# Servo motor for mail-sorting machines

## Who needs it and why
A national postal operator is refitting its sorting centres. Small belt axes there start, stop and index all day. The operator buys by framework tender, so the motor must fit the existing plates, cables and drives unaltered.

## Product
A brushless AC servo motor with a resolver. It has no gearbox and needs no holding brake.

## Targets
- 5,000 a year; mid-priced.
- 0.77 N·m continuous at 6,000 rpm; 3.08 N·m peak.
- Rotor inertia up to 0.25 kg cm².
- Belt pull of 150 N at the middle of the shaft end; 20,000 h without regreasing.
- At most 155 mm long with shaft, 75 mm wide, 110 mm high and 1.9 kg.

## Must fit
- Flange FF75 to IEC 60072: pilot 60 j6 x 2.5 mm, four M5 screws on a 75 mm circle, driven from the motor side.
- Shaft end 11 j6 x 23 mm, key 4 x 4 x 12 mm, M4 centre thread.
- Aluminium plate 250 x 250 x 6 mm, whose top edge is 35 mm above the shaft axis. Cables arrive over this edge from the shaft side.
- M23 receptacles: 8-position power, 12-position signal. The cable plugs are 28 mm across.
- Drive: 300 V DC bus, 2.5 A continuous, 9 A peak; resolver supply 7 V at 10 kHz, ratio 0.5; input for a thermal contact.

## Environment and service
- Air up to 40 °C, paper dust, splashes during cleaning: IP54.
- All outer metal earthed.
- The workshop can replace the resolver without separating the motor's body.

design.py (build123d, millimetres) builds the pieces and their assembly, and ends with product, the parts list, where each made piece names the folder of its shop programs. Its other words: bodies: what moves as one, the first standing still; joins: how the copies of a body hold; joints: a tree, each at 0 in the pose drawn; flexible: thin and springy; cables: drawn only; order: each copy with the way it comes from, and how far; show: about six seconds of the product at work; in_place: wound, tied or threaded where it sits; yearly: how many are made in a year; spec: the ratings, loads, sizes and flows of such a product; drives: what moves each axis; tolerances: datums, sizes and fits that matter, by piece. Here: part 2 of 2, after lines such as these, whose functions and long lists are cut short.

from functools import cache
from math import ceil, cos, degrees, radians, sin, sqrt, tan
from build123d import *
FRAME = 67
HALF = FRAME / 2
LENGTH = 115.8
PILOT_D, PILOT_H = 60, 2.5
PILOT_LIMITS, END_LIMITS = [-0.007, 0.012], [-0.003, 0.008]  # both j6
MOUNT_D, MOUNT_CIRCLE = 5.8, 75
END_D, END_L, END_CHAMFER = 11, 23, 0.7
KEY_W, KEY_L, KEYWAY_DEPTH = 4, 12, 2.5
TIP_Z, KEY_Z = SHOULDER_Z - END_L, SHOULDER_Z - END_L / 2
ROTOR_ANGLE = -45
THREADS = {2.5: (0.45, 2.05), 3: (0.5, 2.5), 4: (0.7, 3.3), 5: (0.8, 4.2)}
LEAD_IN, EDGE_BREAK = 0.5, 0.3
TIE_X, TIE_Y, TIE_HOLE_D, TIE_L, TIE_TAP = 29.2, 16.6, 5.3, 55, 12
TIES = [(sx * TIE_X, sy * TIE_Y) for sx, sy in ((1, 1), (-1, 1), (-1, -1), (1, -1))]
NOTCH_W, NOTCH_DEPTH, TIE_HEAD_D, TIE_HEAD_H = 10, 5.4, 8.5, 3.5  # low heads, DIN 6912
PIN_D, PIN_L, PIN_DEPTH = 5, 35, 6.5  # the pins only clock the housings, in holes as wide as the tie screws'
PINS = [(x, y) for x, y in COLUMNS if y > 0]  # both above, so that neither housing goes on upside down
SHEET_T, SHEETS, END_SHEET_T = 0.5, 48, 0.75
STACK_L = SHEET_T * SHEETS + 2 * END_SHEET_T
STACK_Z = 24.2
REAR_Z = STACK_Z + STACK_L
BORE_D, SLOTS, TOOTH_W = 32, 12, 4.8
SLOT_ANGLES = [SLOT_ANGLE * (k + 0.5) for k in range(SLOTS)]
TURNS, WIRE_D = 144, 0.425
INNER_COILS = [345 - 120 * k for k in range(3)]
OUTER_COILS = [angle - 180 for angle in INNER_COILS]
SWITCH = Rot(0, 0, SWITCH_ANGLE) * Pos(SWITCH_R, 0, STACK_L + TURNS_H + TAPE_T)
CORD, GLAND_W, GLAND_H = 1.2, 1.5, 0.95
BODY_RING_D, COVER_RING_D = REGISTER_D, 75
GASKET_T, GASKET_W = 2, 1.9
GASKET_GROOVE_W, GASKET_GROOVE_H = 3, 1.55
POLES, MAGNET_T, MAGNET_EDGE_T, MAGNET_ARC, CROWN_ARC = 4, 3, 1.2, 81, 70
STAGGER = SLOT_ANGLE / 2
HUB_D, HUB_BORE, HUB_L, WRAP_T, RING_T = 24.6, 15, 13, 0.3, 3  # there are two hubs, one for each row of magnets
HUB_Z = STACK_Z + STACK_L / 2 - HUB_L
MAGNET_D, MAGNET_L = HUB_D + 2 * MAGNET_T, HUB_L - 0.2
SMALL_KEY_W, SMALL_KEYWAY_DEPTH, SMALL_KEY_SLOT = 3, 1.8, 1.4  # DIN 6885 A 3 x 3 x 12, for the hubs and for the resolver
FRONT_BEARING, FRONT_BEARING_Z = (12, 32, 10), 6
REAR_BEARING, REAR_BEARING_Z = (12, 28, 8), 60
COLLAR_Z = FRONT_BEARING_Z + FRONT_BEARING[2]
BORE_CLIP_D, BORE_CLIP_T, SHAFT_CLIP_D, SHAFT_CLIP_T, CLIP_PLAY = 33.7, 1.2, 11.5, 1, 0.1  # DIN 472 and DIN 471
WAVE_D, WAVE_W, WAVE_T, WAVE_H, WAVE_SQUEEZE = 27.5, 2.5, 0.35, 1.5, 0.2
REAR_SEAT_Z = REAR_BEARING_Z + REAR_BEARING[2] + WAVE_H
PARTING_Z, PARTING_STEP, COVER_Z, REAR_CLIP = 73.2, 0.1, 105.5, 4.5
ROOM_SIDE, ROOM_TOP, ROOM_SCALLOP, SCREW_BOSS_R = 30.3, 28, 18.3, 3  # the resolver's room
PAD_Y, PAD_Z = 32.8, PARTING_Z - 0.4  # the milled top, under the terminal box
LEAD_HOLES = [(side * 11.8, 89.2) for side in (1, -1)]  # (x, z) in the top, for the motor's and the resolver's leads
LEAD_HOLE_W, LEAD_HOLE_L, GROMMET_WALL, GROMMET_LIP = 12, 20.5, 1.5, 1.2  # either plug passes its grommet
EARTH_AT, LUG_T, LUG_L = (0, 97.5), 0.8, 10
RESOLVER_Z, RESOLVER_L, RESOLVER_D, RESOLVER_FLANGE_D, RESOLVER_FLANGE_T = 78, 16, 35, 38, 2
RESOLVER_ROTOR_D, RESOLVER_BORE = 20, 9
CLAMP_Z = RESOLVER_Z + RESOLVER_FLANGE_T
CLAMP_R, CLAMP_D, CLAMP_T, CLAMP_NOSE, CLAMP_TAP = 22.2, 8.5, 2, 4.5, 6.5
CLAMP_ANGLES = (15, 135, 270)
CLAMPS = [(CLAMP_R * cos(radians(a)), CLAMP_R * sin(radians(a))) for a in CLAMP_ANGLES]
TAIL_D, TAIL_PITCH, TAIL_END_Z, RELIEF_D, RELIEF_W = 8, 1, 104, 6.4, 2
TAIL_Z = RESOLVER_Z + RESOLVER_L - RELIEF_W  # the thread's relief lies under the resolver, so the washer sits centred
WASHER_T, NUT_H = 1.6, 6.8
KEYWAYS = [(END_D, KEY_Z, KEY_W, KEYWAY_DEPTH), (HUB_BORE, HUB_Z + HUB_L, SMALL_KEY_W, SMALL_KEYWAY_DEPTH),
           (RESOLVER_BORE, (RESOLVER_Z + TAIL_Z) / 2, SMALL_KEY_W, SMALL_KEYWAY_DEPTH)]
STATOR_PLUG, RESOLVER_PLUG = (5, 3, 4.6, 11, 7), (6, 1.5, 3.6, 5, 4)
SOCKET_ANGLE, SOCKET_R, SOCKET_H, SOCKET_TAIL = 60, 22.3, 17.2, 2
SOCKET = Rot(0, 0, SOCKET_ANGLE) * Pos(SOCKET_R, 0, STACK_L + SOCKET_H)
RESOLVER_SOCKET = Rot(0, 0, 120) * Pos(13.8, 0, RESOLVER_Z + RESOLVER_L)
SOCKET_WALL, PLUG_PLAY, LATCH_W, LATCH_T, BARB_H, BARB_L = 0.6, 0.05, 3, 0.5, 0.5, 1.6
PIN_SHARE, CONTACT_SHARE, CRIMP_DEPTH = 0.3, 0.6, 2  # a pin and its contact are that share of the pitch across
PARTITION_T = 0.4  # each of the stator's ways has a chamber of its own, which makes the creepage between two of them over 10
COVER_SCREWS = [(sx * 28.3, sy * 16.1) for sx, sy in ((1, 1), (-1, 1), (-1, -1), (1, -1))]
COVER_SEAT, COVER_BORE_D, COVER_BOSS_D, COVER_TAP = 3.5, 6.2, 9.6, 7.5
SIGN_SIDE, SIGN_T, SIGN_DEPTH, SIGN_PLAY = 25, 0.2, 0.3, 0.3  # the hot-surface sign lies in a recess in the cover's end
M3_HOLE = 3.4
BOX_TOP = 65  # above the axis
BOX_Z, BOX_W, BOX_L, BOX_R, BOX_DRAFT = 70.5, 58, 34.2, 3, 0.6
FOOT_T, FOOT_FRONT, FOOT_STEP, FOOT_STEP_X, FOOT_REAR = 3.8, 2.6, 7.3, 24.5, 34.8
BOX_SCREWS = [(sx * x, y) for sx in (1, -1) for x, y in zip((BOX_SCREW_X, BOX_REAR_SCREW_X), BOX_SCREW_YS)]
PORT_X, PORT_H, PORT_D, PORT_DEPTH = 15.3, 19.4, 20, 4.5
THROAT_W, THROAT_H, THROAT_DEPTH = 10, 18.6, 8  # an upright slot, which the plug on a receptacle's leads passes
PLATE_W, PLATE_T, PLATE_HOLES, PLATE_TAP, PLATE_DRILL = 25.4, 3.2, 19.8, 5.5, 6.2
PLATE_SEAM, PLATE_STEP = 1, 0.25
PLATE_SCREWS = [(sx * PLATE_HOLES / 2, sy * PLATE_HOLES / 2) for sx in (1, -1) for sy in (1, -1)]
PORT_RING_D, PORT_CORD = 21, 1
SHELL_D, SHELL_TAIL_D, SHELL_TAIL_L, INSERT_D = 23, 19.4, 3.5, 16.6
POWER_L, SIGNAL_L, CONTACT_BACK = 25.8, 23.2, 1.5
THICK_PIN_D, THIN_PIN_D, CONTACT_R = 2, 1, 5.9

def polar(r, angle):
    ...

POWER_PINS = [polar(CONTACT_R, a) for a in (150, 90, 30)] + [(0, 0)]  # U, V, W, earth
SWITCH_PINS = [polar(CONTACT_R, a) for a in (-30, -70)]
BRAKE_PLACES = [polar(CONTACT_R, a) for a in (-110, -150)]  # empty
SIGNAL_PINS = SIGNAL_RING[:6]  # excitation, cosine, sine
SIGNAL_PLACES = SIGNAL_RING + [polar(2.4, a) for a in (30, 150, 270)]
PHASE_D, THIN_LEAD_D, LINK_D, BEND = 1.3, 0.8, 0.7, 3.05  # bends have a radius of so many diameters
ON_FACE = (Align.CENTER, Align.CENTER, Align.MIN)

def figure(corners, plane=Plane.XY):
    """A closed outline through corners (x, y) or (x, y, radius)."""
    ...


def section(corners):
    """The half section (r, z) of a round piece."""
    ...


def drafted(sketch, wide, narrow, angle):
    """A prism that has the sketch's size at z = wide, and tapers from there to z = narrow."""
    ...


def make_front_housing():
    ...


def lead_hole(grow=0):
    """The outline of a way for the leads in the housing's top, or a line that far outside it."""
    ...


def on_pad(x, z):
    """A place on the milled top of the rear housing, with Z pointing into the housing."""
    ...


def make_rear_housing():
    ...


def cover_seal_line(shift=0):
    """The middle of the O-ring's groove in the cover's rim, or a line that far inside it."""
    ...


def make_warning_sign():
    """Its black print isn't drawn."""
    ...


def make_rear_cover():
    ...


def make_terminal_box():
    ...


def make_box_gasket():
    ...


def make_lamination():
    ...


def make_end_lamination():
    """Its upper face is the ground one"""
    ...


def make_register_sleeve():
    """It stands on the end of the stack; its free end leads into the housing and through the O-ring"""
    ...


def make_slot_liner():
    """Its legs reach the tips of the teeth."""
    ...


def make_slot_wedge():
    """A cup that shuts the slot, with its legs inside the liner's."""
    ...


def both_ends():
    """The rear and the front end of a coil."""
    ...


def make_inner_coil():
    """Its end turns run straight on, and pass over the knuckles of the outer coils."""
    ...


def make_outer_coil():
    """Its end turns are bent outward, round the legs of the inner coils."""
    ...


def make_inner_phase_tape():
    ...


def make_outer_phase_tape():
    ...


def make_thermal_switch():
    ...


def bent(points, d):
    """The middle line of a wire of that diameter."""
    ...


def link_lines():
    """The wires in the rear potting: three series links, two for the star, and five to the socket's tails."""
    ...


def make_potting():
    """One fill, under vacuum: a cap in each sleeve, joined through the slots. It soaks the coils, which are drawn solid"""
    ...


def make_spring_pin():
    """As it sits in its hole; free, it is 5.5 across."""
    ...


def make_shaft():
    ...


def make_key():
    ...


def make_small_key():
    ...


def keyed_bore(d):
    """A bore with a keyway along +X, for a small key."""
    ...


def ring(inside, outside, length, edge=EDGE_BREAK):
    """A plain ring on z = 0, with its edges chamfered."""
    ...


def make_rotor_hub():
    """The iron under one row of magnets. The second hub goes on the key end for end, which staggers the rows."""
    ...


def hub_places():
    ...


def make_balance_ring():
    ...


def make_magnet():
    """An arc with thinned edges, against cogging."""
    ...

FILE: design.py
def magnet_places(poles):
    """Two rows, staggered by half a slot, with a north pole over the keys. The first row stops on the front balance ring,
    the second on the ends of the first hub's ribs."""
    return [Location((0, 0, row * HUB_L), (0, 0, 360 / POLES * pole + (row - 0.5) * STAGGER)) for pole in range(poles) for row in (0, 1)]


def make_gap_filler():
    with BuildPart() as filler:
        revolve(section([(HUB_D / 2, 0), (MAGNET_D / 2, 0), (MAGNET_D / 2, 2 * HUB_L), (HUB_D / 2, 2 * HUB_L)]), Axis.Z, 360 / POLES)
        with Locations(*hub_places()):
            add(make_rotor_hub(), mode=Mode.SUBTRACT)
        with Locations(*magnet_places(2)):
            add(make_magnet(), mode=Mode.SUBTRACT)
    return filler.part


def make_rotor_wrap():
    return ring(MAGNET_D, MAGNET_D + 2 * WRAP_T, 2 * (HUB_L + RING_T) - 1, 0)


# Bearings, clips and resolver

def inner_ring_d(bore, outside, width):
    return bore + 0.32 * (outside - bore)


def ball_track(size, play=0):
    """The room that the row of balls sweeps."""
    bore, outside, width = size
    with BuildPart() as track:
        with Locations((0, 0, width / 2)):
            Torus((bore + outside) / 4, 0.15 * (outside - bore) + play)
    return track.part


def bearing_inner(size):
    with BuildPart() as inner:
        add(ring(size[0], inner_ring_d(*size), size[2]))
        add(ball_track(size, 0.03), mode=Mode.SUBTRACT)
    return inner.part


def bearing_outer(size):
    """The outer ring with its balls and its two seals."""
    inside, outside, width = inner_ring_d(*size) + 0.6, size[1], size[2]
    with BuildPart() as outer:
        add(ring(inside, outside, width, 0))
        chamfer(outer.edges().filter_by(GeomType.CIRCLE).group_by(SortBy.RADIUS)[-1], 0.3)
        with Locations((0, 0, 0), (0, 0, width)):
            Cylinder(outside / 2 - 2.6, 0.6, mode=Mode.SUBTRACT)
        add(ball_track(size))
    return outer.part


def make_front_bearing_inner():
    return bearing_inner(FRONT_BEARING)


def make_front_bearing_outer():
    return bearing_outer(FRONT_BEARING)


def make_rear_bearing_inner():
    return bearing_inner(REAR_BEARING)


def make_rear_bearing_outer():
    return bearing_outer(REAR_BEARING)


def circlip(groove_d, width, thickness, lug_d, gap):
    """A circlip as it sits in its groove; a negative width lies inside that diameter."""
    r = groove_d / 2
    lug_r = r + (lug_d / 2 + 0.1) * (1 if width > 0 else -1)
    with BuildPart() as clip:
        revolve(figure([(r, 0), (r + width, 0), (r + width, thickness), (r, thickness)], Plane.XZ.rotated((0, 0, gap / 2))), Axis.Z, 360 - gap)
        with Locations(polar(lug_r, gap / 2 + 3), polar(lug_r, -gap / 2 - 3)):
            Cylinder(lug_d / 2, thickness, align=ON_FACE)
            Cylinder(lug_d / 4, thickness, align=ON_FACE, mode=Mode.SUBTRACT)
    return clip.part


def make_bore_circlip():
    return circlip(BORE_CLIP_D, -2.8, BORE_CLIP_T, 5, 40)


def make_shaft_circlip():
    return circlip(SHAFT_CLIP_D, 1.7, SHAFT_CLIP_T, 3.2, 30)


def make_wave_spring():
    """Three waves; drawn a little higher than its gap, since it presses on the bearing with 45 N"""
    swing = (WAVE_H + WAVE_SQUEEZE - WAVE_T) / 2
    rims = [Edge.make_spline([Vector(*polar(r, a), swing * (1 + cos(radians(3 * a)))) for a in range(0, 360, 10)], periodic=True)
            for r in (WAVE_D / 2 - WAVE_W, WAVE_D / 2)]
    with BuildPart() as spring:
        add(Solid.extrude(Face.make_surface_from_curves(*rims), (0, 0, WAVE_T)))
    return spring.part


def make_resolver_stator():
    bore, body, flange = RESOLVER_ROTOR_D / 2 + 0.3, RESOLVER_D / 2, RESOLVER_FLANGE_D / 2
    with BuildPart() as stator:
        revolve(section([(bore, 0), (flange - 0.3, 0), (flange, 0.3), (flange, RESOLVER_FLANGE_T), (body, RESOLVER_FLANGE_T),
                         (body, RESOLVER_L, 0.8), (bore, RESOLVER_L)]), Axis.Z)
    return stator.part


def make_resolver_rotor():
    with BuildPart() as rotor:
        add(ring(RESOLVER_BORE, RESOLVER_ROTOR_D, RESOLVER_L))
        extrude(keyed_bore(RESOLVER_BORE), RESOLVER_L, dir=(0, 0, 1), mode=Mode.SUBTRACT)
    return rotor.part


def clamp_corners():
    r = CLAMP_D / 2
    return [(-CLAMP_NOSE, -r, 1), (r, -r, r - 0.5), (r, r, r - 0.5), (-CLAMP_NOSE, r, 1)]


def make_resolver_clamp():
    """A cleat, whose square nose bears on the resolver's flange."""
    with BuildPart() as clamp:
        extrude(figure(clamp_corners()), CLAMP_T)
        Cylinder(M3_HOLE / 2, CLAMP_T, align=ON_FACE, mode=Mode.SUBTRACT)
    return clamp.part


# Inner connectors: the row lies along Y and the latch on the +X side

def contact_places(size):
    ways, pitch = size[:2]
    return [(k - (ways - 1) / 2) * pitch for k in range(ways)]


def connector_outline(size, inset=0):
    """The body, or that far inside it the pocket and the plug's nose, which two clipped corners key."""
    ways, pitch, thickness = size[:3]
    x, y, clip = thickness / 2 - inset, ways * pitch / 2 + 0.45 - inset, 0.6
    if inset:
        return figure([(-x, clip - y), (clip - x, -y), (x, -y), (x, y), (clip - x, y), (-x, y - clip)])
    return figure([(-x, -y, 0.4), (x, -y, 0.4), (x, y, 0.4), (-x, y, 0.4)])


def socket_pin(size, tail=0):
    _, pitch, _, length, _ = size
    with BuildPart() as pin:
        with Locations((0, 0, -tail)):
            Cylinder(PIN_SHARE * pitch / 2, tail + 0.8 * length, align=ON_FACE)
    return pin.part


def plug_contact(size):
    """Built in its place on the pin; its spring and its crimp are drawn as one tube"""
    _, pitch, _, length, grip = size
    mouth, bore, outside = 0.4 * length + 0.3, PIN_SHARE * pitch / 2, CONTACT_SHARE * pitch / 2
    crimp = length + grip - CRIMP_DEPTH
    with BuildPart() as tube:
        revolve(section([(bore, mouth), (outside, mouth), (outside, crimp), (0, crimp), (0, length), (bore, length)]), Axis.Z)
    return tube.part


def socket(size):
    _, pitch, thickness, length, _ = size
    face, floor = thickness / 2, 0.4 * length
    with BuildPart() as body:
        extrude(connector_outline(size), length, dir=(0, 0, 1))
        extrude(Pos(0, 0, floor) * connector_outline(size, SOCKET_WALL), length, dir=(0, 0, 1), mode=Mode.SUBTRACT)
        chamfer(body.faces().sort_by(Axis.Z)[-1].inner_wires()[0].edges(), EDGE_BREAK)
        with Locations(*[(0, y) for y in contact_places(size)]):
            Cylinder(PIN_SHARE * pitch / 2, floor, align=ON_FACE, mode=Mode.SUBTRACT)
        barb = [(face, length - 0.2), (face + BARB_H, length - BARB_L + 0.3), (face + BARB_H, length - BARB_L), (face, length - BARB_L)]
        extrude(section(barb), LATCH_W / 2, both=True)
    return body.part


def plug(size, lead_d):
    """Built in its place on the socket."""
    _, pitch, thickness, length, grip = size
    face, nose, back, hook = thickness / 2, 0.4 * length + 0.3, length + grip, length - BARB_L - PLUG_PLAY
    under = face + BARB_H + 2 * PLUG_PLAY
    with BuildPart() as body:
        extrude(Pos(0, 0, length) * connector_outline(size), grip, dir=(0, 0, 1))
        extrude(Pos(0, 0, nose) * connector_outline(size, SOCKET_WALL + PLUG_PLAY), length - nose, dir=(0, 0, 1))
        with Locations(*[(0, y) for y in contact_places(size)]):
            Cylinder(CONTACT_SHARE * pitch / 2, back - CRIMP_DEPTH, align=ON_FACE, mode=Mode.SUBTRACT)
            Cylinder(lead_d / 2 + PLUG_PLAY, back, align=ON_FACE, mode=Mode.SUBTRACT)
        latch = [(face, back), (under + LATCH_T, back), (under + LATCH_T, hook - 1.3), (under, hook - 1.3), (face + 2 * PLUG_PLAY, hook - 0.3),
                 (face + 2 * PLUG_PLAY, hook), (under, hook), (under, back - 1), (face, back - 1)]
        extrude(section(latch), LATCH_W / 2, both=True)
    return body.part


def partition_places():
    return [(0, y + STATOR_PLUG[1] / 2) for y in contact_places(STATOR_PLUG)[:-1]]


def make_stator_socket():
    thickness, length = STATOR_PLUG[2:4]
    with BuildPart() as body:
        add(socket(STATOR_PLUG))
        with Locations(*partition_places()):
            Box(thickness, PARTITION_T, length - EDGE_BREAK, align=ON_FACE)
    return body.part


def make_stator_pin():
    """A coil's end is brazed to its tail."""
    return socket_pin(STATOR_PLUG, SOCKET_TAIL)


def make_stator_contact():
    return plug_contact(STATOR_PLUG)


def make_stator_plug():
    thickness, length = STATOR_PLUG[2:4]
    with BuildPart() as body:
        add(plug(STATOR_PLUG, PHASE_D))
        with Locations(*partition_places()):
            Box(thickness, PARTITION_T + 2 * PLUG_PLAY, length, align=ON_FACE, mode=Mode.SUBTRACT)
    return body.part


def make_resolver_socket():
    return socket(RESOLVER_PLUG)


def make_resolver_pin():
    return socket_pin(RESOLVER_PLUG)


def make_resolver_contact():
    return plug_contact(RESOLVER_PLUG)


def make_resolver_plug():
    return plug(RESOLVER_PLUG, THIN_LEAD_D)


# Receptacles: Z points out of the box from the back of the flange

def thread_ridges(start, turns):
    """The M23 x 1 thread, drawn as rings"""
    crest, root = SHELL_D / 2 + 0.14, SHELL_D / 2 - 0.46
    return [(root, start), *[(root if k % 2 else crest, start + (k + 1) / 2, 0.25) for k in range(2 * turns - 1)], (root, start + turns)]


def make_receptacle_flange():
    with BuildPart() as flange:
        with BuildSketch():
            RectangleRounded(PLATE_W, PLATE_W, 2.8)
        extrude(amount=PLATE_SEAM)
        with BuildSketch():
            RectangleRounded(PLATE_W - 2 * PLATE_STEP, PLATE_W - 2 * PLATE_STEP, 2.8 - PLATE_STEP)
        extrude(amount=PLATE_T)
        fillet(flange.faces().sort_by(Axis.Z)[-1].edges(), 0.5)
        Cylinder(SHELL_TAIL_D / 2, PLATE_T, align=ON_FACE, mode=Mode.SUBTRACT)
        add(ring(PORT_RING_D - 0.2, PORT_RING_D + 2 * PORT_CORD + 0.4, 0.8 * PORT_CORD, 0), mode=Mode.SUBTRACT)
        with Locations(*PLATE_SCREWS):
            Cylinder(2.7 / 2, PLATE_T, align=ON_FACE, mode=Mode.SUBTRACT)
    return flange.part


def shell_tail():
    bore, tail = INSERT_D / 2, SHELL_TAIL_D / 2
    return [(bore, -SHELL_TAIL_L), (tail - 0.3, -SHELL_TAIL_L), (tail, 0.3 - SHELL_TAIL_L), (tail, PLATE_T)]


def make_power_shell():
    front = POWER_L - 0.8
    with BuildPart() as shell:
        revolve(section([*shell_tail(), (11.2, PLATE_T), (11.2, 7.6), (10.2, 8.4), (10.2, 12.2), *thread_ridges(12.7, 8), (10.7, 21),
                         (10.7, front - 0.3), (10.4, front), (9.7, front), (9.7, 11), (INSERT_D / 2, 11)]), Axis.Z)
        # Spanner flats on the collar
        with Locations((0, 0, 5)):
            with PolarLocations(10.5, 6, 30):
                Box(2, 10, 4, align=(Align.MIN, Align.CENTER, Align.MIN), mode=Mode.SUBTRACT)
    return shell.part


def make_power_insert():
    """The black insulator, which lines the shell and lips over its mouth."""
    front, floor = POWER_L - 0.8, 13
    with BuildPart() as insert:
        revolve(section([(0, 0.5 - CONTACT_BACK), (INSERT_D / 2, 0.5 - CONTACT_BACK), (INSERT_D / 2, 11), (9.7, 11), (9.7, front), (10.4, front),
                         (10.4, POWER_L, 0.5), (8.8, POWER_L), (8.8, floor), (0, floor)]), Axis.Z)
        for places, d in ((POWER_PINS, THICK_PIN_D), (SWITCH_PINS + BRAKE_PLACES, THIN_PIN_D)):
            with Locations(*places):
                Cylinder(d / 2, 2 * POWER_L, mode=Mode.SUBTRACT)
        # Keyways for the plug
        with Locations((0, 0, floor)):
            with PolarLocations(8.8, 3, 105):
                Box(1.2, 2, POWER_L, align=ON_FACE, mode=Mode.SUBTRACT)
    return insert.part


def make_signal_shell():
    with BuildPart() as shell:
        revolve(section([*shell_tail(), (11.3, PLATE_T), (11.3, 4.4, 0.6), (10.7, 4.4), (10.7, 14.7), *thread_ridges(15, 8), (10.75, SIGNAL_L),
                         (9.9, SIGNAL_L), (9.6, SIGNAL_L - 0.3), (9.6, 16.3), (INSERT_D / 2, 16.3)]), Axis.Z)
        # Keyway for the plug
        with Locations((0, 9.5, 16.3)):
            Cylinder(0.9, SIGNAL_L, align=ON_FACE, mode=Mode.SUBTRACT)
    return shell.part


def make_signal_insert():
    with BuildPart() as insert:
        with BuildSketch(Plane.XY.offset(0.5 - CONTACT_BACK)):
            Circle(INSERT_D / 2)
            with Locations(*SIGNAL_PLACES):
                Circle(THIN_PIN_D / 2, mode=Mode.SUBTRACT)
        extrude(amount=15.8)
    return insert.part


def contact(d, tip):
    with BuildPart() as pin:
        revolve(section([(0, -CONTACT_BACK), (d / 2, -CONTACT_BACK), (d / 2, tip, 0.45 * d), (0, tip)]), Axis.Z)
    return pin.part


def make_power_pin():
    return contact(THICK_PIN_D, POWER_L - 1.3)


def make_switch_pin():
    return contact(THIN_PIN_D, POWER_L - 1.3)


def make_signal_pin():
    return contact(THIN_PIN_D, SIGNAL_L - 2.3)


def make_grommet():
    """An oval grommet; Z points down through the housing's top wall."""
    wall = PAD_Y - ROOM_TOP + 0.6
    with BuildPart() as grommet:
        extrude(lead_hole(GROMMET_LIP), GROMMET_LIP, dir=(0, 0, -1))
        extrude(lead_hole(), wall, dir=(0, 0, 1))
        add(drafted(lead_hole(0.6), wall, wall + GROMMET_LIP, 40))
        extrude(lead_hole(-GROMMET_WALL), 2 * wall, both=True, mode=Mode.SUBTRACT)
        ends = grommet.faces().sort_by(Axis.Z)
        fillet([*ends[0].edges(), *ends[-1].inner_wires()[0].edges()], 0.8)
    return grommet.part


def make_earth_lug():
    with BuildPart() as lug:
        with BuildSketch():
            Circle(3.3)
            Rectangle(LUG_L, 2.4, align=(Align.MAX, Align.CENTER))
            Circle(1.6, mode=Mode.SUBTRACT)
        extrude(amount=LUG_T)
        with Locations(Location((-LUG_L, 0, 1.6), (0, 90, 0))):
            Cylinder(1.4, 4.5, align=ON_FACE)
            Cylinder(0.7, 4, align=ON_FACE, mode=Mode.SUBTRACT)
    return lug.part


# Standard parts

def o_ring(bore, cord):
    with BuildPart() as seal:
        Torus((bore + cord) / 2, cord / 2)
    return seal.part


def make_body_o_ring():
    return o_ring(BODY_RING_D, CORD)


def make_receptacle_o_ring():
    return o_ring(PORT_RING_D, PORT_CORD)


def make_cover_o_ring():
    """As it lies in the cover's groove."""
    path = figure(cover_seal_line()).wire()
    with BuildPart() as seal:
        with BuildSketch(Plane(path @ 0, z_dir=path % 0)):
            Circle(CORD / 2)
        sweep(path=path)
    return seal.part


def cap_screw(d, length):
    """ISO 4762."""
    head, key = {2.5: (4.5, 2), 3: (5.5, 2.5)}[d]
    with BuildPart() as screw:
        revolve(section([(0, -length), (0.38 * d, -length), (d / 2, 0.12 * d - length), (d / 2, 0), (head / 2, 0), (head / 2, 0.9 * d),
                         (head / 2 - 0.1 * d, d), (0, d)]), Axis.Z)
        with BuildSketch(Plane.XY.offset(d)):
            RegularPolygon(key / 2, 6, major_radius=False)
        extrude(amount=-0.55 * d, mode=Mode.SUBTRACT)
    return screw.part


def make_tie_screw():
    """DIN 6912 M5: a low head, with a pilot hole under its socket."""
    r, head = 5 / 2, TIE_HEAD_D / 2
    with BuildPart() as screw:
        revolve(section([(0, -TIE_L), (r - 0.6, -TIE_L), (r, 0.6 - TIE_L), (r, 0), (head, 0), (head, TIE_HEAD_H, 0.5), (0, TIE_HEAD_H)]), Axis.Z)
        with BuildSketch(Plane.XY.offset(TIE_HEAD_H)):
            RegularPolygon(4 / 2, 6, major_radius=False)
        extrude(amount=-1.9, mode=Mode.SUBTRACT)
        Cylinder(2.5 / 2, TIE_HEAD_H, align=ON_FACE, mode=Mode.SUBTRACT)
    return screw.part


def make_cover_screw():
    return cap_screw(3, 10)


def make_m3_screw():
    return cap_screw(3, 8)


def make_earth_screw():
    return cap_screw(3, 6)


def make_receptacle_screw():
    return cap_screw(2.5, 8)


def make_lock_washer():
    return ring(3.2, 7, 0.5, 0)


def make_resolver_washer():
    return ring(8.4, 16, WASHER_T, 0)


def make_resolver_nut():
    with BuildPart() as nut:
        with BuildSketch():
            RegularPolygon(13 / 2, 6, major_radius=False)
        extrude(amount=NUT_H)
        revolve(section([(TAIL_D / 2, 0), (6.4, 0), (7.6, 0.8), (7.6, NUT_H - 0.8), (6.4, NUT_H), (TAIL_D / 2, NUT_H)]), Axis.Z,
                mode=Mode.INTERSECT)
    return nut.part


# Places in the product: the shaft points to -y, and the body lies on the floor
MOTOR = Plane((0, 0, HALF), x_dir=(-1, 0, 0), z_dir=(0, 1, 0)).location
ROTOR = MOTOR * Rot(0, 0, ROTOR_ANGLE)
CORE = MOTOR * Pos(0, 0, STACK_Z)
BOX = Pos(0, BOX_Z, HALF + PAD_Y)
POWER = BOX * Location((-PORT_X, 0, PORT_H), (90, 0, 0))
SIGNAL = BOX * Location((PORT_X, 0, PORT_H), (90, 0, 0))
HUBS = ROTOR * Pos(0, 0, HUB_Z)
EARTH = Pos(-EARTH_AT[0], EARTH_AT[1], HALF + PAD_Y) * Rot(0, 0, 90)

if __name__ == "__main__":
    lamination, liner, wedge, spring_pin = make_lamination(), make_slot_liner(), make_slot_wedge(), make_spring_pin()
    end_lamination, sleeve, inner_tape, outer_tape = make_end_lamination(), make_register_sleeve(), make_inner_phase_tape(), make_outer_phase_tape()
    hub, small_key = make_rotor_hub(), make_small_key()
    stator_pin, stator_contact, resolver_pin, resolver_contact = make_stator_pin(), make_stator_contact(), make_resolver_pin(), make_resolver_contact()
    magnet, filler, balance_ring, clamp = make_magnet(), make_gap_filler(), make_balance_ring(), make_resolver_clamp()
    flange, power_pin, switch_pin, signal_pin = make_receptacle_flange(), make_power_pin(), make_switch_pin(), make_signal_pin()
    body_ring, port_ring, grommet = make_body_o_ring(), make_receptacle_o_ring(), make_grommet()
    tie_screw, cover_screw, m3_screw, port_screw = make_tie_screw(), make_cover_screw(), make_m3_screw(), make_receptacle_screw()
    assembly = Compound(children=[
        MOTOR * make_front_housing(),  # Front housing-1
        MOTOR * make_rear_housing(),  # Rear housing-1
        MOTOR * Pos(0, 0, COVER_Z) * make_rear_cover(),  # Rear cover-1
        MOTOR * Pos(0, 0, LENGTH - SIGN_DEPTH) * make_warning_sign(),  # Warning sign-1
        BOX * make_terminal_box(),  # Terminal box-1
        BOX * Pos(0, 0, -(GASKET_GROOVE_H + GASKET_T) / 2) * make_box_gasket(),  # Box gasket-1
        *[CORE * Pos(0, 0, END_SHEET_T + k * SHEET_T) * lamination for k in range(SHEETS)],  # Lamination
        CORE * Pos(0, 0, END_SHEET_T) * Rot(0, 180, 0) * end_lamination,  # End lamination-1
        CORE * Pos(0, 0, STACK_L - END_SHEET_T) * end_lamination,  # End lamination-2
        CORE * Rot(0, 180, 0) * sleeve,  # Register sleeve-1
        CORE * Pos(0, 0, STACK_L) * sleeve,  # Register sleeve-2
        *[CORE * Pos(x, y, (STACK_L - PIN_L) / 2) * spring_pin for x, y in PINS],  # Locating pin
        *[CORE * Rot(0, 0, angle) * liner for angle in SLOT_ANGLES],  # Slot liner
        *[CORE * Rot(0, 0, angle) * wedge for angle in SLOT_ANGLES],  # Slot wedge
        *[CORE * Rot(0, 0, angle) * make_outer_coil() for angle in OUTER_COILS],  # Outer coil
        *[CORE * Rot(0, 0, angle) * make_inner_coil() for angle in INNER_COILS],  # Inner coil
        *[CORE * Rot(0, 0, angle) * end * outer_tape for angle in OUTER_COILS for end in both_ends()],  # Outer phase tape
        *[CORE * Rot(0, 0, angle) * end * inner_tape for angle in INNER_COILS for end in both_ends()],  # Inner phase tape
        CORE * SWITCH * make_thermal_switch(),  # Thermal switch-1
        CORE * SOCKET * make_stator_socket(),  # Stator socket-1
        *[CORE * SOCKET * Pos(0, y) * stator_pin for y in contact_places(STATOR_PLUG)],  # Stator pin
        CORE * SOCKET * make_stator_plug(),  # Stator plug-1
        *[CORE * SOCKET * Pos(0, y) * stator_contact for y in contact_places(STATOR_PLUG)],  # Stator contact
        CORE * make_potting(),  # Potting-1
        ROTOR * make_shaft(),  # Shaft-1
        ROTOR * Pos(END_D / 2 - KEYWAY_DEPTH, 0, KEY_Z) * make_key(),  # Key-1
        *[ROTOR * Pos(d / 2 - depth, 0, middle) * small_key for d, middle, _, depth in KEYWAYS[1:]],  # Small key
        *[HUBS * place * hub for place in hub_places()],  # Rotor hub
        *[HUBS * Pos(0, 0, z) * balance_ring for z in (-RING_T, 2 * HUB_L)],  # Balance ring
        *[HUBS * place * magnet for place in magnet_places(POLES)],  # Magnet
        *[HUBS * Rot(0, 0, 360 / POLES * k) * filler for k in range(POLES)],  # Gap filler
        HUBS * Pos(0, 0, 0.5 - RING_T) * make_rotor_wrap(),  # Rotor wrap-1
        ROTOR * Pos(0, 0, FRONT_BEARING_Z) * make_front_bearing_inner(),  # Front bearing inner-1
        MOTOR * Pos(0, 0, FRONT_BEARING_Z) * make_front_bearing_outer(),  # Front bearing outer-1
        ROTOR * Pos(0, 0, REAR_BEARING_Z) * make_rear_bearing_inner(),  # Rear bearing inner-1
        MOTOR * Pos(0, 0, REAR_BEARING_Z) * make_rear_bearing_outer(),  # Rear bearing outer-1
        MOTOR * Location((0, 0, COLLAR_Z), (0, 0, 90)) * make_bore_circlip(),  # Bore circlip-1
        ROTOR * Pos(0, 0, FRONT_BEARING_Z - SHAFT_CLIP_T) * make_shaft_circlip(),  # Shaft circlip-1
        MOTOR * Pos(0, 0, REAR_SEAT_Z - WAVE_H - WAVE_SQUEEZE / 2) * make_wave_spring(),  # Wave spring-1
        MOTOR * Pos(0, 0, RESOLVER_Z) * make_resolver_stator(),  # Resolver stator-1
        MOTOR * RESOLVER_SOCKET * make_resolver_socket(),  # Resolver socket-1
        *[MOTOR * RESOLVER_SOCKET * Pos(0, y) * resolver_pin for y in contact_places(RESOLVER_PLUG)],  # Resolver pin
        MOTOR * RESOLVER_SOCKET * make_resolver_plug(),  # Resolver plug-1
        *[MOTOR * RESOLVER_SOCKET * Pos(0, y) * resolver_contact for y in contact_places(RESOLVER_PLUG)],  # Resolver contact
        ROTOR * Pos(0, 0, RESOLVER_Z) * make_resolver_rotor(),  # Resolver rotor-1
        ROTOR * Pos(0, 0, RESOLVER_Z + RESOLVER_L) * make_resolver_washer(),  # Resolver washer-1
        ROTOR * Pos(0, 0, RESOLVER_Z + RESOLVER_L + WASHER_T) * make_resolver_nut(),  # Resolver nut-1
        *[MOTOR * Rot(0, 0, angle) * Pos(CLAMP_R, 0, CLAMP_Z) * clamp for angle in CLAMP_ANGLES],  # Resolver clamp
        *[MOTOR * Pos(x, y, CLAMP_Z + CLAMP_T) * m3_screw for x, y in CLAMPS],  # Clamp screw
        *[MOTOR * Pos(0, 0, z) * body_ring for z in (STACK_Z - GLAND_H / 2, REAR_Z + GLAND_H / 2)],  # Body O-ring
        MOTOR * Pos(0, 0, COVER_Z + GLAND_H / 2) * make_cover_o_ring(),  # Cover O-ring-1
        *[MOTOR * Location((x, y, NOTCH_DEPTH), (180, 0, 0)) * tie_screw for x, y in TIES],  # Tie screw
        *[MOTOR * Pos(x, y, COVER_Z + COVER_SEAT) * cover_screw for x, y in COVER_SCREWS],  # Cover screw
        *[BOX * Pos(x, y, FOOT_T) * m3_screw for x, y in BOX_SCREWS],  # Box screw
        *[MOTOR * on_pad(*hole) * grommet for hole in LEAD_HOLES],  # Grommet
        EARTH * make_earth_lug(),  # Earth lug-1
        EARTH * Pos(0, 0, LUG_T) * make_lock_washer(),  # Lock washer-1
        EARTH * Pos(0, 0, LUG_T + 0.5) * make_earth_screw(),  # Earth screw-1
        POWER * flange,  # Power flange-1
        POWER * make_power_shell(),  # Power shell-1
        POWER * make_power_insert(),  # Power insert-1
        *[POWER * Pos(x, y) * power_pin for x, y in POWER_PINS],  # Power pin
        *[POWER * Pos(x, y) * switch_pin for x, y in SWITCH_PINS],  # Switch pin
        SIGNAL * flange,  # Signal flange-1
        SIGNAL * make_signal_shell(),  # Signal shell-1
        SIGNAL * make_signal_insert(),  # Signal insert-1
        *[SIGNAL * Pos(x, y) * signal_pin for x, y in SIGNAL_PINS],  # Signal pin
        *[port * Pos(0, 0, 0.4 * PORT_CORD) * port_ring for port in (POWER, SIGNAL)],  # Receptacle O-ring
        *[port * Pos(x, y, PLATE_T) * port_screw for port in (POWER, SIGNAL) for x, y in PLATE_SCREWS],  # Receptacle screw
    ])


def copies(piece, count):
    return [f"{piece}-{k + 1}" for k in range(count)]


def one_by_one(names, way, travel):
    return [{"put": [name], "from": way, "travel": travel} for name in names]


def in_motor(x, y, z):
    """A point of the motor's own frame, in the product."""
    return Vector(-x, z, HALF + y)


FORWARD, BACK, UP = [0, -1, 0], [0, 1, 0], [0, 0, 1]


def cable(d, colour, line):
    edges = line.order_edges()
    way = [(edge @ 0, edge % 0) for edge in edges] + [(line @ 1, line % 1)]
    return {"d": d, "finish": f"{colour} plastic", "through": [["stator", list(point), list(heading)] for point, heading in way]}


def lead(d, colour, way, port, pin):
    """A lead that follows its way up into the box, turns forward, and fans out through the throat to the back of its contact."""
    inside = BOX_Z - way[-1].Y
    x, y = pin
    near = (0.55 * x, 0.55 * y)
    ends = [(*near, inside), (*near, -THROAT_DEPTH), (x, y, -CONTACT_BACK - 1.5)] if x or y else [(0, 0, inside)]
    return cable(d, colour, bent([*way, *[(port * Pos(*place)).position for place in (*ends, (x, y, -CONTACT_BACK))]], d))


def plug_ends(place, size):
    """Where the leads are crimped, in the back of a plug."""
    return [(place * Pos(0, y, size[3] + size[4] - CRIMP_DEPTH)).position for y in contact_places(size)]


def wiring():
    leads, above = [], PAD_Y + 4
    # From the stator's plug rearward, and up through the first grommet
    hole_x, hole_z = LEAD_HOLES[0]
    risers = [(3.2, 2.4), (1.2, 4.4), (-0.8, 2.4), (-2.2, 0.2), (-3.6, 0.6)]  # across and along
    kinds = [(PHASE_D, "black"), (PHASE_D, "red"), (PHASE_D, "blue"), (THIN_LEAD_D, "white"), (THIN_LEAD_D, "white")]
    ends = plug_ends(Pos(0, 0, STACK_Z) * SOCKET, STATOR_PLUG)
    for (x, y, z), (across, along), kind, pin in zip(ends, risers, kinds, POWER_PINS[:3] + SWITCH_PINS[::-1]):
        up_x, up_z = hole_x + across, hole_z + along
        way = [(x, y, z), (x, y, z + 3), (up_x, y, up_z), (up_x, above, up_z)]
        leads.append(lead(*kind, [in_motor(*point) for point in way], POWER, pin))
    # From the earth lug forward, and up between the two ports
    way = [(EARTH * Pos(x, 0, z)).position for x, z in ((4 - LUG_L, 1.6), (-LUG_L - 4.5, 1.6), (-LUG_L - 4.5, PORT_H))]
    leads.append(lead(PHASE_D, "green", way, POWER, POWER_PINS[3]))
    # From the resolver's plug in a loop over its edge, and up through the second grommet
    hole_x, hole_z = LEAD_HOLES[1]
    colours, level = ("white", "orange", "red", "black", "yellow", "blue"), ROOM_TOP - 6
    for k, ((x, y, z), pin, colour) in enumerate(zip(plug_ends(RESOLVER_SOCKET, RESOLVER_PLUG), SIGNAL_PINS, colours)):
        up_x, up_z = hole_x + 3 - 1.2 * k, hole_z + 4 - 1.5 * k
        way = [(x, y, z), (x, y, z + 4.6), (up_x, level, z + 4.6), (up_x, level, up_z), (up_x, above, up_z)]
        leads.append(lead(THIN_LEAD_D, colour, [in_motor(*point) for point in way], SIGNAL, pin))
    return leads + [cable(LINK_D, "yellow", line.moved(CORE)) for line in link_lines()]


SHEET_NAMES = ["End lamination-1", *copies("Lamination", SHEETS), "End lamination-2"]
LINERS, WEDGES, SLEEVES = copies("Slot liner", SLOTS), copies("Slot wedge", SLOTS), copies("Register sleeve", 2)
WINDING = [*copies("Outer coil", 3), *copies("Outer phase tape", 6), *copies("Inner coil", 3), *copies("Inner phase tape", 6)]

HUB_NAMES, MAGNETS, FILLERS = copies("Rotor hub", 2), copies("Magnet", 2 * POLES), copies("Gap filler", POLES)
KEY_SIDE = list(in_motor(*polar(1, ROTOR_ANGLE), 0) - in_motor(0, 0, 0))
POWER_PARTS = ["Power flange-1", "Power shell-1", "Power insert-1", *copies("Power pin", 4), *copies("Switch pin", 2)]
SIGNAL_PARTS = ["Signal flange-1", "Signal shell-1", "Signal insert-1", *copies("Signal pin", 6)]
POWER_RECEPTACLE = "M23 power receptacle, 8 positions, 600 V 28 A, square flange"
SIGNAL_RECEPTACLE = "M23 signal receptacle, 12 positions, 160 V 7 A, square flange"
RESOLVER = "frameless resolver, size 15, single speed, 7 V 10 kHz, ratio 0.5"
STATOR_HEADER = "pin header, 5 ways at 3 mm, keyed, 600 V 8 A, 180 C"
STATOR_CRIMP_PLUG = "crimp plug, 5 ways at 3 mm, keyed and latched, 600 V 8 A, 150 C"
RESOLVER_CRIMP_PLUG = "crimp plug, 6 ways at 1.5 mm, keyed and latched, 50 V 1 A, 150 C"
MAGNET_WIRE = f"enamelled copper winding wire {WIRE_D}, class 200, {TURNS} turns"
PHASE_TAPE = "aramid paper tape 0.08, class H, half lapped"
BLACK = "#26272b paint"

product = {
    "name": "AC servo motor, 67 mm flange",
    "yearly": 5000,
    "pieces": {
        "Front housing": {"folder": "front_housing", "material": "aluminium A380", "finish": "aluminium"},
        "Rear housing": {"folder": "rear_housing", "material": "aluminium A380", "finish": BLACK},
        "Terminal box": {"folder": "terminal_box", "material": "aluminium A380", "finish": BLACK},
        "Rear cover": {"folder": "rear_cover", "material": "PBT-GF30 V0", "finish": "#dcc88c plastic"},
        "Box gasket": {"folder": "box_gasket", "material": "rubber FKM", "finish": "black rubber"},
        "Lamination": {"folder": "lamination", "material": "electrical steel M400-50A", "finish": BLACK},
        "End lamination": {"folder": "end_lamination", "material": "steel DC01", "finish": BLACK},
        "Register sleeve": {"folder": "register_sleeve", "material": "structural steel S355", "finish": "steel"},
        "Slot liner": {"folder": "slot_liner", "material": "PPSU", "finish": "white plastic"},
        "Slot wedge": {"folder": "slot_wedge", "material": "PPSU", "finish": "white plastic"},
        "Shaft": {"folder": "shaft", "material": "steel C45", "finish": "steel",
                  "threads": [{"male": True, "d": TAIL_D, "pitch": TAIL_PITCH, "from": [0, 0, TAIL_Z + RELIEF_W], "to": [0, 0, TAIL_END_Z]}]},
        "Rotor hub": {"folder": "rotor_hub", "material": "sintered steel", "finish": "steel"},
        "Balance ring": {"folder": "balance_ring", "material": "aluminium 6061-T6", "finish": "aluminium"},
        "Resolver clamp": {"folder": "resolver_clamp", "material": "structural steel S355", "finish": "zinc steel"},
        "Outer coil": {"bought": MAGNET_WIRE + ", outer tier", "material": "copper", "finish": "copper", "grams": 31},
        "Inner coil": {"bought": MAGNET_WIRE + ", inner tier", "material": "copper", "finish": "copper", "grams": 29},
        "Outer phase tape": {"bought": PHASE_TAPE + ", outer tier", "material": "aramid paper", "finish": "#efe6cf plastic", "grams": 0.3},
        "Inner phase tape": {"bought": PHASE_TAPE + ", inner tier", "material": "aramid paper", "finish": "#efe6cf plastic", "grams": 0.2},
        "Stator socket": {"bought": STATOR_HEADER, "material": "PPS-GF40", "finish": "black plastic"},
        "Stator pin": {"bought": STATOR_HEADER, "material": "brass", "finish": "tin"},
        "Stator plug": {"bought": STATOR_CRIMP_PLUG, "material": "PA6-GF30 V0", "finish": "white plastic"},
        "Stator contact": {"bought": STATOR_CRIMP_PLUG, "material": "brass", "finish": "tin"},
        "Potting": {"bought": "filled epoxy potting resin, class H", "material": "epoxy resin", "finish": "#b0722a plastic", "grams": 40},
        "Thermal switch": {"bought": "bimetal thermal switch TB02, normally closed, 155 C, 250 V 2 A", "finish": "white plastic", "grams": 0.4},
        "Locating pin": {"bought": f"slotted spring pin ISO 8752 {PIN_D} x {PIN_L}", "material": "spring steel", "finish": "blackened steel"},
        "Magnet": {"bought": "NdFeB arc magnet N40EH, nickel plated", "finish": "nickel", "grams": 5.3},
        "Gap filler": {"bought": "epoxy resin paste, class H", "material": "epoxy resin", "finish": "grey plastic", "grams": 0.3},
        "Rotor wrap": {"bought": "glass banding tape with epoxy resin, 3 layers of 0.1", "material": "glass fibre tape", "finish": "#c9c08a plastic", "grams": 1.6},
        "Key": {"bought": f"parallel key DIN 6885 A {KEY_W} x {KEY_W} x {KEY_L}", "material": "steel C45", "finish": "steel"},
        "Small key": {"bought": f"parallel key DIN 6885 A {SMALL_KEY_W} x {SMALL_KEY_W} x {KEY_L}", "material": "steel C45", "finish": "steel"},
        "Front bearing inner": {"bought": "BEARING 6201"},
        "Front bearing outer": {"bought": "BEARING 6201"},
        "Rear bearing inner": {"bought": "BEARING 6001"},
        "Rear bearing outer": {"bought": "BEARING 6001"},
        "Bore circlip": {"bought": "circlip DIN 472 32 x 1.2", "material": "spring steel", "finish": "blackened steel", "flexible": True},
        "Shaft circlip": {"bought": "circlip DIN 471 12 x 1", "material": "spring steel", "finish": "blackened steel", "flexible": True},
        "Wave spring": {"bought": "wave spring washer 22.5 x 27.5 x 0.35, free height 2.3, 45 N at 1.5", "material": "spring steel", "finish": "blackened steel", "flexible": True},
        "Resolver stator": {"bought": RESOLVER, "material": "steel", "finish": "zinc steel", "grams": 55},
        "Resolver rotor": {"bought": RESOLVER, "material": "steel", "finish": "steel", "grams": 22},
        "Resolver socket": {"bought": RESOLVER, "material": "PPS-GF40", "finish": "black plastic", "grams": 0.3},
        "Resolver pin": {"bought": RESOLVER, "material": "brass", "finish": "gold"},
        "Resolver plug": {"bought": RESOLVER_CRIMP_PLUG, "material": "PA6-GF30 V0", "finish": "white plastic"},
        "Resolver contact": {"bought": RESOLVER_CRIMP_PLUG, "material": "brass", "finish": "gold"},
        "Resolver washer": {"bought": "ISO7089 M8"},
        # The nut and all screws but the earth screw are set with a thread lock that also seals; it shuts the box screws' through holes
        "Resolver nut": {"bought": "ISO4032 M8x1"},
        "Clamp screw": {"bought": "ISO4762 M3x8"},
        "Body O-ring": {"bought": f"ORING {BODY_RING_D}x{CORD}", "material": "rubber FKM"},
        "Cover O-ring": {"bought": f"O-ring {COVER_RING_D} x {CORD} FKM", "material": "rubber FKM", "finish": "black rubber"},
        "Receptacle O-ring": {"bought": f"ORING {PORT_RING_D}x{PORT_CORD}", "material": "rubber FKM"},
        "Tie screw": {"bought": f"low head socket screw DIN 6912 M5 x {TIE_L}", "material": "bolt steel 23MnB4", "finish": "blackened steel",
                      "threads": [{"male": True, "d": 5, "pitch": THREADS[5][0], "from": [0, 0, 16 - TIE_L], "to": [0, 0, -TIE_L]}]},
        # The cover's screws stand inside its O-ring, so each seals its own hole
        "Cover screw": {"bought": "self-sealing socket cap screw M3 x 10, with an FKM ring in its head", "material": "bolt steel 23MnB4",
                        "finish": "blackened steel", "threads": [{"male": True, "d": 3, "pitch": 0.5, "from": [0, 0, 0], "to": [0, 0, -10]}]},
        "Box screw": {"bought": "ISO4762 M3x8", "finish": "blackened steel"},
        "Receptacle screw": {"bought": "ISO4762 M2.5x8", "finish": "blackened steel"},
        "Grommet": {"bought": f"oval rubber grommet for a slot of {LEAD_HOLE_W} x {LEAD_HOLE_L}", "material": "silicone", "finish": "black rubber"},
        "Earth lug": {"bought": "crimp ring terminal M3, 0.5 to 1 mm2", "material": "copper", "finish": "tin"},
        "Lock washer": {"bought": "DIN137 M3"},
        "Earth screw": {"bought": "ISO4762 M3x6"},
        "Warning sign": {"bought": f"self-adhesive polyester sign ISO 7010 W017, hot surface, {SIGN_SIDE} a side, 150 C", "finish": "#f6c700 plastic", "grams": 0.1},
        "Power flange": {"bought": POWER_RECEPTACLE, "material": "zinc", "finish": BLACK, "grams": 6},
        "Power shell": {"bought": POWER_RECEPTACLE, "material": "brass", "finish": "nickel", "grams": 24},
        "Power insert": {"bought": POWER_RECEPTACLE, "material": "PBT-GF30 V0", "finish": "black plastic", "grams": 5},
        "Power pin": {"bought": POWER_RECEPTACLE, "material": "brass", "finish": "gold", "grams": 0.7},
        "Switch pin": {"bought": POWER_RECEPTACLE, "material": "brass", "finish": "gold", "grams": 0.2},
        "Signal flange": {"bought": SIGNAL_RECEPTACLE, "material": "zinc", "finish": BLACK, "grams": 6},
        "Signal shell": {"bought": SIGNAL_RECEPTACLE, "material": "brass", "finish": "nickel", "grams": 25},
        "Signal insert": {"bought": SIGNAL_RECEPTACLE, "material": "PBT-GF30 V0", "finish": "#cbbfa5 plastic", "grams": 4},
        "Signal pin": {"bought": SIGNAL_RECEPTACLE, "material": "brass", "finish": "gold", "grams": 0.2},
    },
    "bodies": {
        "stator": ["Rear housing-1"],
        "rotor": ["Shaft-1", "Key-1", *copies("Small key", 2), *HUB_NAMES, *copies("Balance ring", 2), *MAGNETS, *FILLERS, "Rotor wrap-1",
                  "Front bearing inner-1", "Rear bearing inner-1", "Shaft circlip-1", "Resolver rotor-1", "Resolver washer-1", "Resolver nut-1"],
    },
    "joins": [
        # TIG seams in the stack's two grooves
        *[[a, b, "weld"] for a, b in zip(SHEET_NAMES, SHEET_NAMES[1:])],
        *[[pin, other, "press"] for pin in copies("Locating pin", 2) for other in (SHEET_NAMES[1], SHEET_NAMES[-2])],
        # The potting bonds all that lies in the slots and in the sleeves
        *[["Potting-1", other, "glue"]
          for other in (SHEET_NAMES[0], SHEET_NAMES[-1], *SLEEVES, *LINERS, *WEDGES, *WINDING, "Thermal switch-1", "Stator socket-1")],
        *[["Shaft-1", other, "press"] for other in (*copies("Balance ring", 2), "Front bearing inner-1", "Rear bearing inner-1", "Key-1", *copies("Small key", 2))],
        *[["Shaft-1", hub, "glue"] for hub in HUB_NAMES],
        *[[HUB_NAMES[k % 2], magnet, "glue"] for k, magnet in enumerate(MAGNETS)],
        *[[HUB_NAMES[0], filler, "glue"] for filler in FILLERS],
        *[["Rotor wrap-1", other, "glue"] for other in MAGNETS + copies("Balance ring", 2)],
        ["Warning sign-1", "Rear cover-1", "glue"],
        ["Front bearing outer-1", "Front housing-1", "press"],
        *[[name, "Rear housing-1", "snap"] for name in copies("Grommet", 2)],
        ["Bore circlip-1", "Front housing-1", "snap"],
        ["Shaft circlip-1", "Shaft-1", "snap"],
        ["Stator plug-1", "Stator socket-1", "snap"],
        ["Resolver plug-1", "Resolver socket-1", "snap"],
    ],
    "joints": [{"name": "shaft", "type": "hinge", "on": "stator", "moves": "rotor", "at": [0, 0, HALF], "axis": FORWARD}],
    # 288 turns a phase give 30 V at 1,000 rpm and 11.6 ohm between lines. At 25 C, 1.83 A gives 0.91 N m and 6.59 A gives 3.1 N m.
    # With the magnets at 120 C, 1.83 A gives 0.81 N m, of which iron and seals take 0.03 at 6,000 rpm, and the peak takes 7.3 A.
    # Rated torque at 6,000 rpm takes 200 V of the 212 that a bus of 300 V gives.
    # The rating holds on an aluminium plate of 250 x 250 x 6 in air of 40 C: 83 W in the copper and 17 W in iron and seals bring the
    # frame to 103 C, and 0.32 K/W through the slots and the two sleeves bring the winding to 130 C, 25 K under the thermal switch
    "drives": [{"joint": "shaft", "by": ["Inner coil-1", "Magnet-1"], "rated": 0.77, "peak": 3.08, "speed": 6000 * 6, "brake": False}],
    # The drive stands in its own cabinet, so all leads end at the two receptacles.
    # Motor rail: the drive's inverter, 300 V bus, 1.83 A continuous and 6.59 A peak (7.3 hot): power pins U, V and W, by leads of
    #   0.5 mm2, to ways 1 to 3 of the stator's plug; each phase is an inner and an outer coil in series, and the outer coils end in the star.
    # Earth: the middle power pin, by the green lead, to the lug on the rear housing. The box stands on the same bare face,
    #   the receptacles on the box's, and the tie screws clamp the bare faces of stack and front housing to it.
    # Thermal switch: the drive's 24 V 10 mA input, by the two thin power pins, the white leads and ways 4 and 5 of the stator's plug.
    #   When it opens, or on an emergency stop, the drive removes torque. There is no brake, fan or board.
    # Resolver, by its own plug: the drive's exciter, 7 V 10 kHz 50 mA, on signal pins 1 and 2; cosine on 3 and 4, sine on 5 and 6.
    # The earth lead is 50 longer than drawn, so that the box stands aside for its screw
    "cables": wiring(),
    "order": [
        {"put": ["Rear housing-1"]},
        {"put": copies("Grommet", 2), "from": UP, "travel": 10},
        {"put": ["Wave spring-1"], "from": FORWARD, "travel": 25},
        {"put": ["Body O-ring-2"], "from": FORWARD, "travel": 5},
        {"group": "stator pack", "steps": [
            {"put": [SHEET_NAMES[0]]},
            # The welded stack is ground to length before its pins go in
            *one_by_one(SHEET_NAMES[1:], BACK, 2),
            {"put": copies("Locating pin", 2), "from": BACK, "travel": PIN_L},
            {"put": LINERS, "from": BACK, "travel": 32},
            # The coils are wound on a former and drawn into the slots
            *[{"put": [name], "in_place": "wound"} for name in WINDING],
            {"put": WEDGES, "from": BACK, "travel": 45},
            {"put": [SLEEVES[0]], "from": FORWARD, "travel": 18},
            {"put": [SLEEVES[1]], "from": BACK, "travel": 18},
            # The potting tool holds sleeves and socket on a mandrel in the bore; the cured pack's sleeves are ground on the same mandrel
            {"put": ["Thermal switch-1", "Stator socket-1", *copies("Stator pin", 5)], "from": BACK, "travel": 5},
            {"put": ["Potting-1"], "in_place": "poured"}]},
        {"put": ["@stator pack"], "from": FORWARD, "travel": 32},
        {"put": ["Body O-ring-1"], "from": FORWARD, "travel": 18},
        {"group": "rotor pack", "steps": [
            {"put": ["Shaft-1"]},
            {"put": ["Balance ring-1"], "from": BACK, "travel": 85},
            {"put": copies("Small key", 2), "from": KEY_SIDE, "travel": 12},
            *one_by_one(HUB_NAMES, BACK, 82),
            *[{"put": [name], "from": list(in_motor(*polar(1, ROTOR_ANGLE + place.orientation.Z), 0) - in_motor(0, 0, 0)), "travel": 10}
              for name, place in zip(MAGNETS, magnet_places(POLES))],
            {"put": ["Balance ring-2"], "from": BACK, "travel": 56},
            *[{"put": [name], "in_place": "poured"} for name in FILLERS],
            {"put": ["Rotor wrap-1"], "in_place": "wound"},
            {"put": ["Rear bearing inner-1", "Rear bearing outer-1"], "from": BACK, "travel": 46}]},
        {"group": "front end", "steps": [
            {"put": ["Front housing-1"]},
            {"put": ["Front bearing outer-1", "Front bearing inner-1"], "from": BACK, "travel": 22},
            {"put": ["Bore circlip-1"], "from": BACK, "travel": 12},
            {"put": ["@rotor pack"], "from": BACK, "travel": 50},
            {"put": ["Shaft circlip-1"], "from": FORWARD, "travel": 32}]},
        {"put": ["@front end"], "from": FORWARD, "travel": 95},
        {"put": copies("Tie screw", 4), "from": FORWARD, "travel": TIE_L + 10},
        {"put": ["Key-1"], "from": KEY_SIDE, "travel": 8},
        # Each receptacle comes with its leads crimped in and its plug on; the plug goes first through the port
        {"group": "wired box", "steps": [
            {"put": ["Terminal box-1"]},
            {"put": copies("Receptacle O-ring", 2), "from": FORWARD, "travel": 5},
            {"put": POWER_PARTS, "from": FORWARD, "travel": 10},
            {"put": SIGNAL_PARTS, "from": FORWARD, "travel": 10},
            {"put": copies("Receptacle screw", 8), "from": FORWARD, "travel": 32}]},
        *one_by_one(["Box gasket-1", "Earth lug-1", "Lock washer-1", "Earth screw-1"], UP, 10),
        # The two plugs drop through the grommets, and draw their leads into the open rear room as the box comes down
        {"put": ["@wired box"], "from": UP, "travel": 15},
        {"put": copies("Box screw", 4), "from": UP, "travel": 42},
        {"put": ["Stator plug-1", *copies("Stator contact", 5)], "from": BACK, "travel": 36},
        {"put": ["Resolver stator-1", "Resolver socket-1", *copies("Resolver pin", 6), "Resolver rotor-1"], "from": BACK, "travel": 35},
        # The nut takes 3 N m, with the shaft held by its output key
        *one_by_one(["Resolver washer-1", "Resolver nut-1"], BACK, 18),
        {"put": ["Resolver plug-1", *copies("Resolver contact", 6)], "from": BACK, "travel": 18},
        {"put": copies("Resolver clamp", 3), "from": BACK, "travel": 32},
        # Phasing: 1.8 A of direct current from U to V locks the rotor, and that is the resolver's zero. The keys have brought it within a few
        # degrees; its stator is turned until the sine winding is null within 0.25 degrees, and then the screws are tightened
        {"put": copies("Clamp screw", 3), "from": BACK, "travel": 36},
        {"group": "cover", "steps": [
            {"put": ["Rear cover-1"]},
            {"put": ["Warning sign-1"], "from": BACK, "travel": 5},
            {"put": ["Cover O-ring-1"], "from": FORWARD, "travel": 5}]},
        {"put": ["@cover"], "from": BACK, "travel": 10},
        {"put": copies("Cover screw", 4), "from": BACK, "travel": 20},
    ],
    "show": [{"move": {"shaft": 180}, "seconds": 0.8}, {"move": {"shaft": 270}, "seconds": 0.5}, {"move": {"shaft": 180}, "seconds": 0.5},
             {"move": {"shaft": 1620}, "seconds": 2.2, "steady": True}, {"move": {"shaft": 0}, "seconds": 2}],
    # The two fits that the user's machine meets
    "tolerances": {"Front housing": {"features": [{"at": [0, PILOT_D / 2, -PILOT_H / 2], "size": PILOT_LIMITS}]},
                   "Shaft": {"features": [{"at": [-END_D / 2, 0, KEY_Z], "size": END_LIMITS}]}},
    "spec": {
        "size": [FRAME, LENGTH - TIP_Z, HALF + BOX_TOP], "grams": 1680, "volts": 230, "watts": 480, "ip": 54,
        "mates": [["Front housing-1", f"PCD {MOUNT_CIRCLE}"]],
        "loads": [{"joint": "shaft", "newton_metres": 3.08}, {"on": "Shaft-1", "newtons": 150, "way": [0, 0, -1], "at": [0, KEY_Z, HALF]}],
    },
}
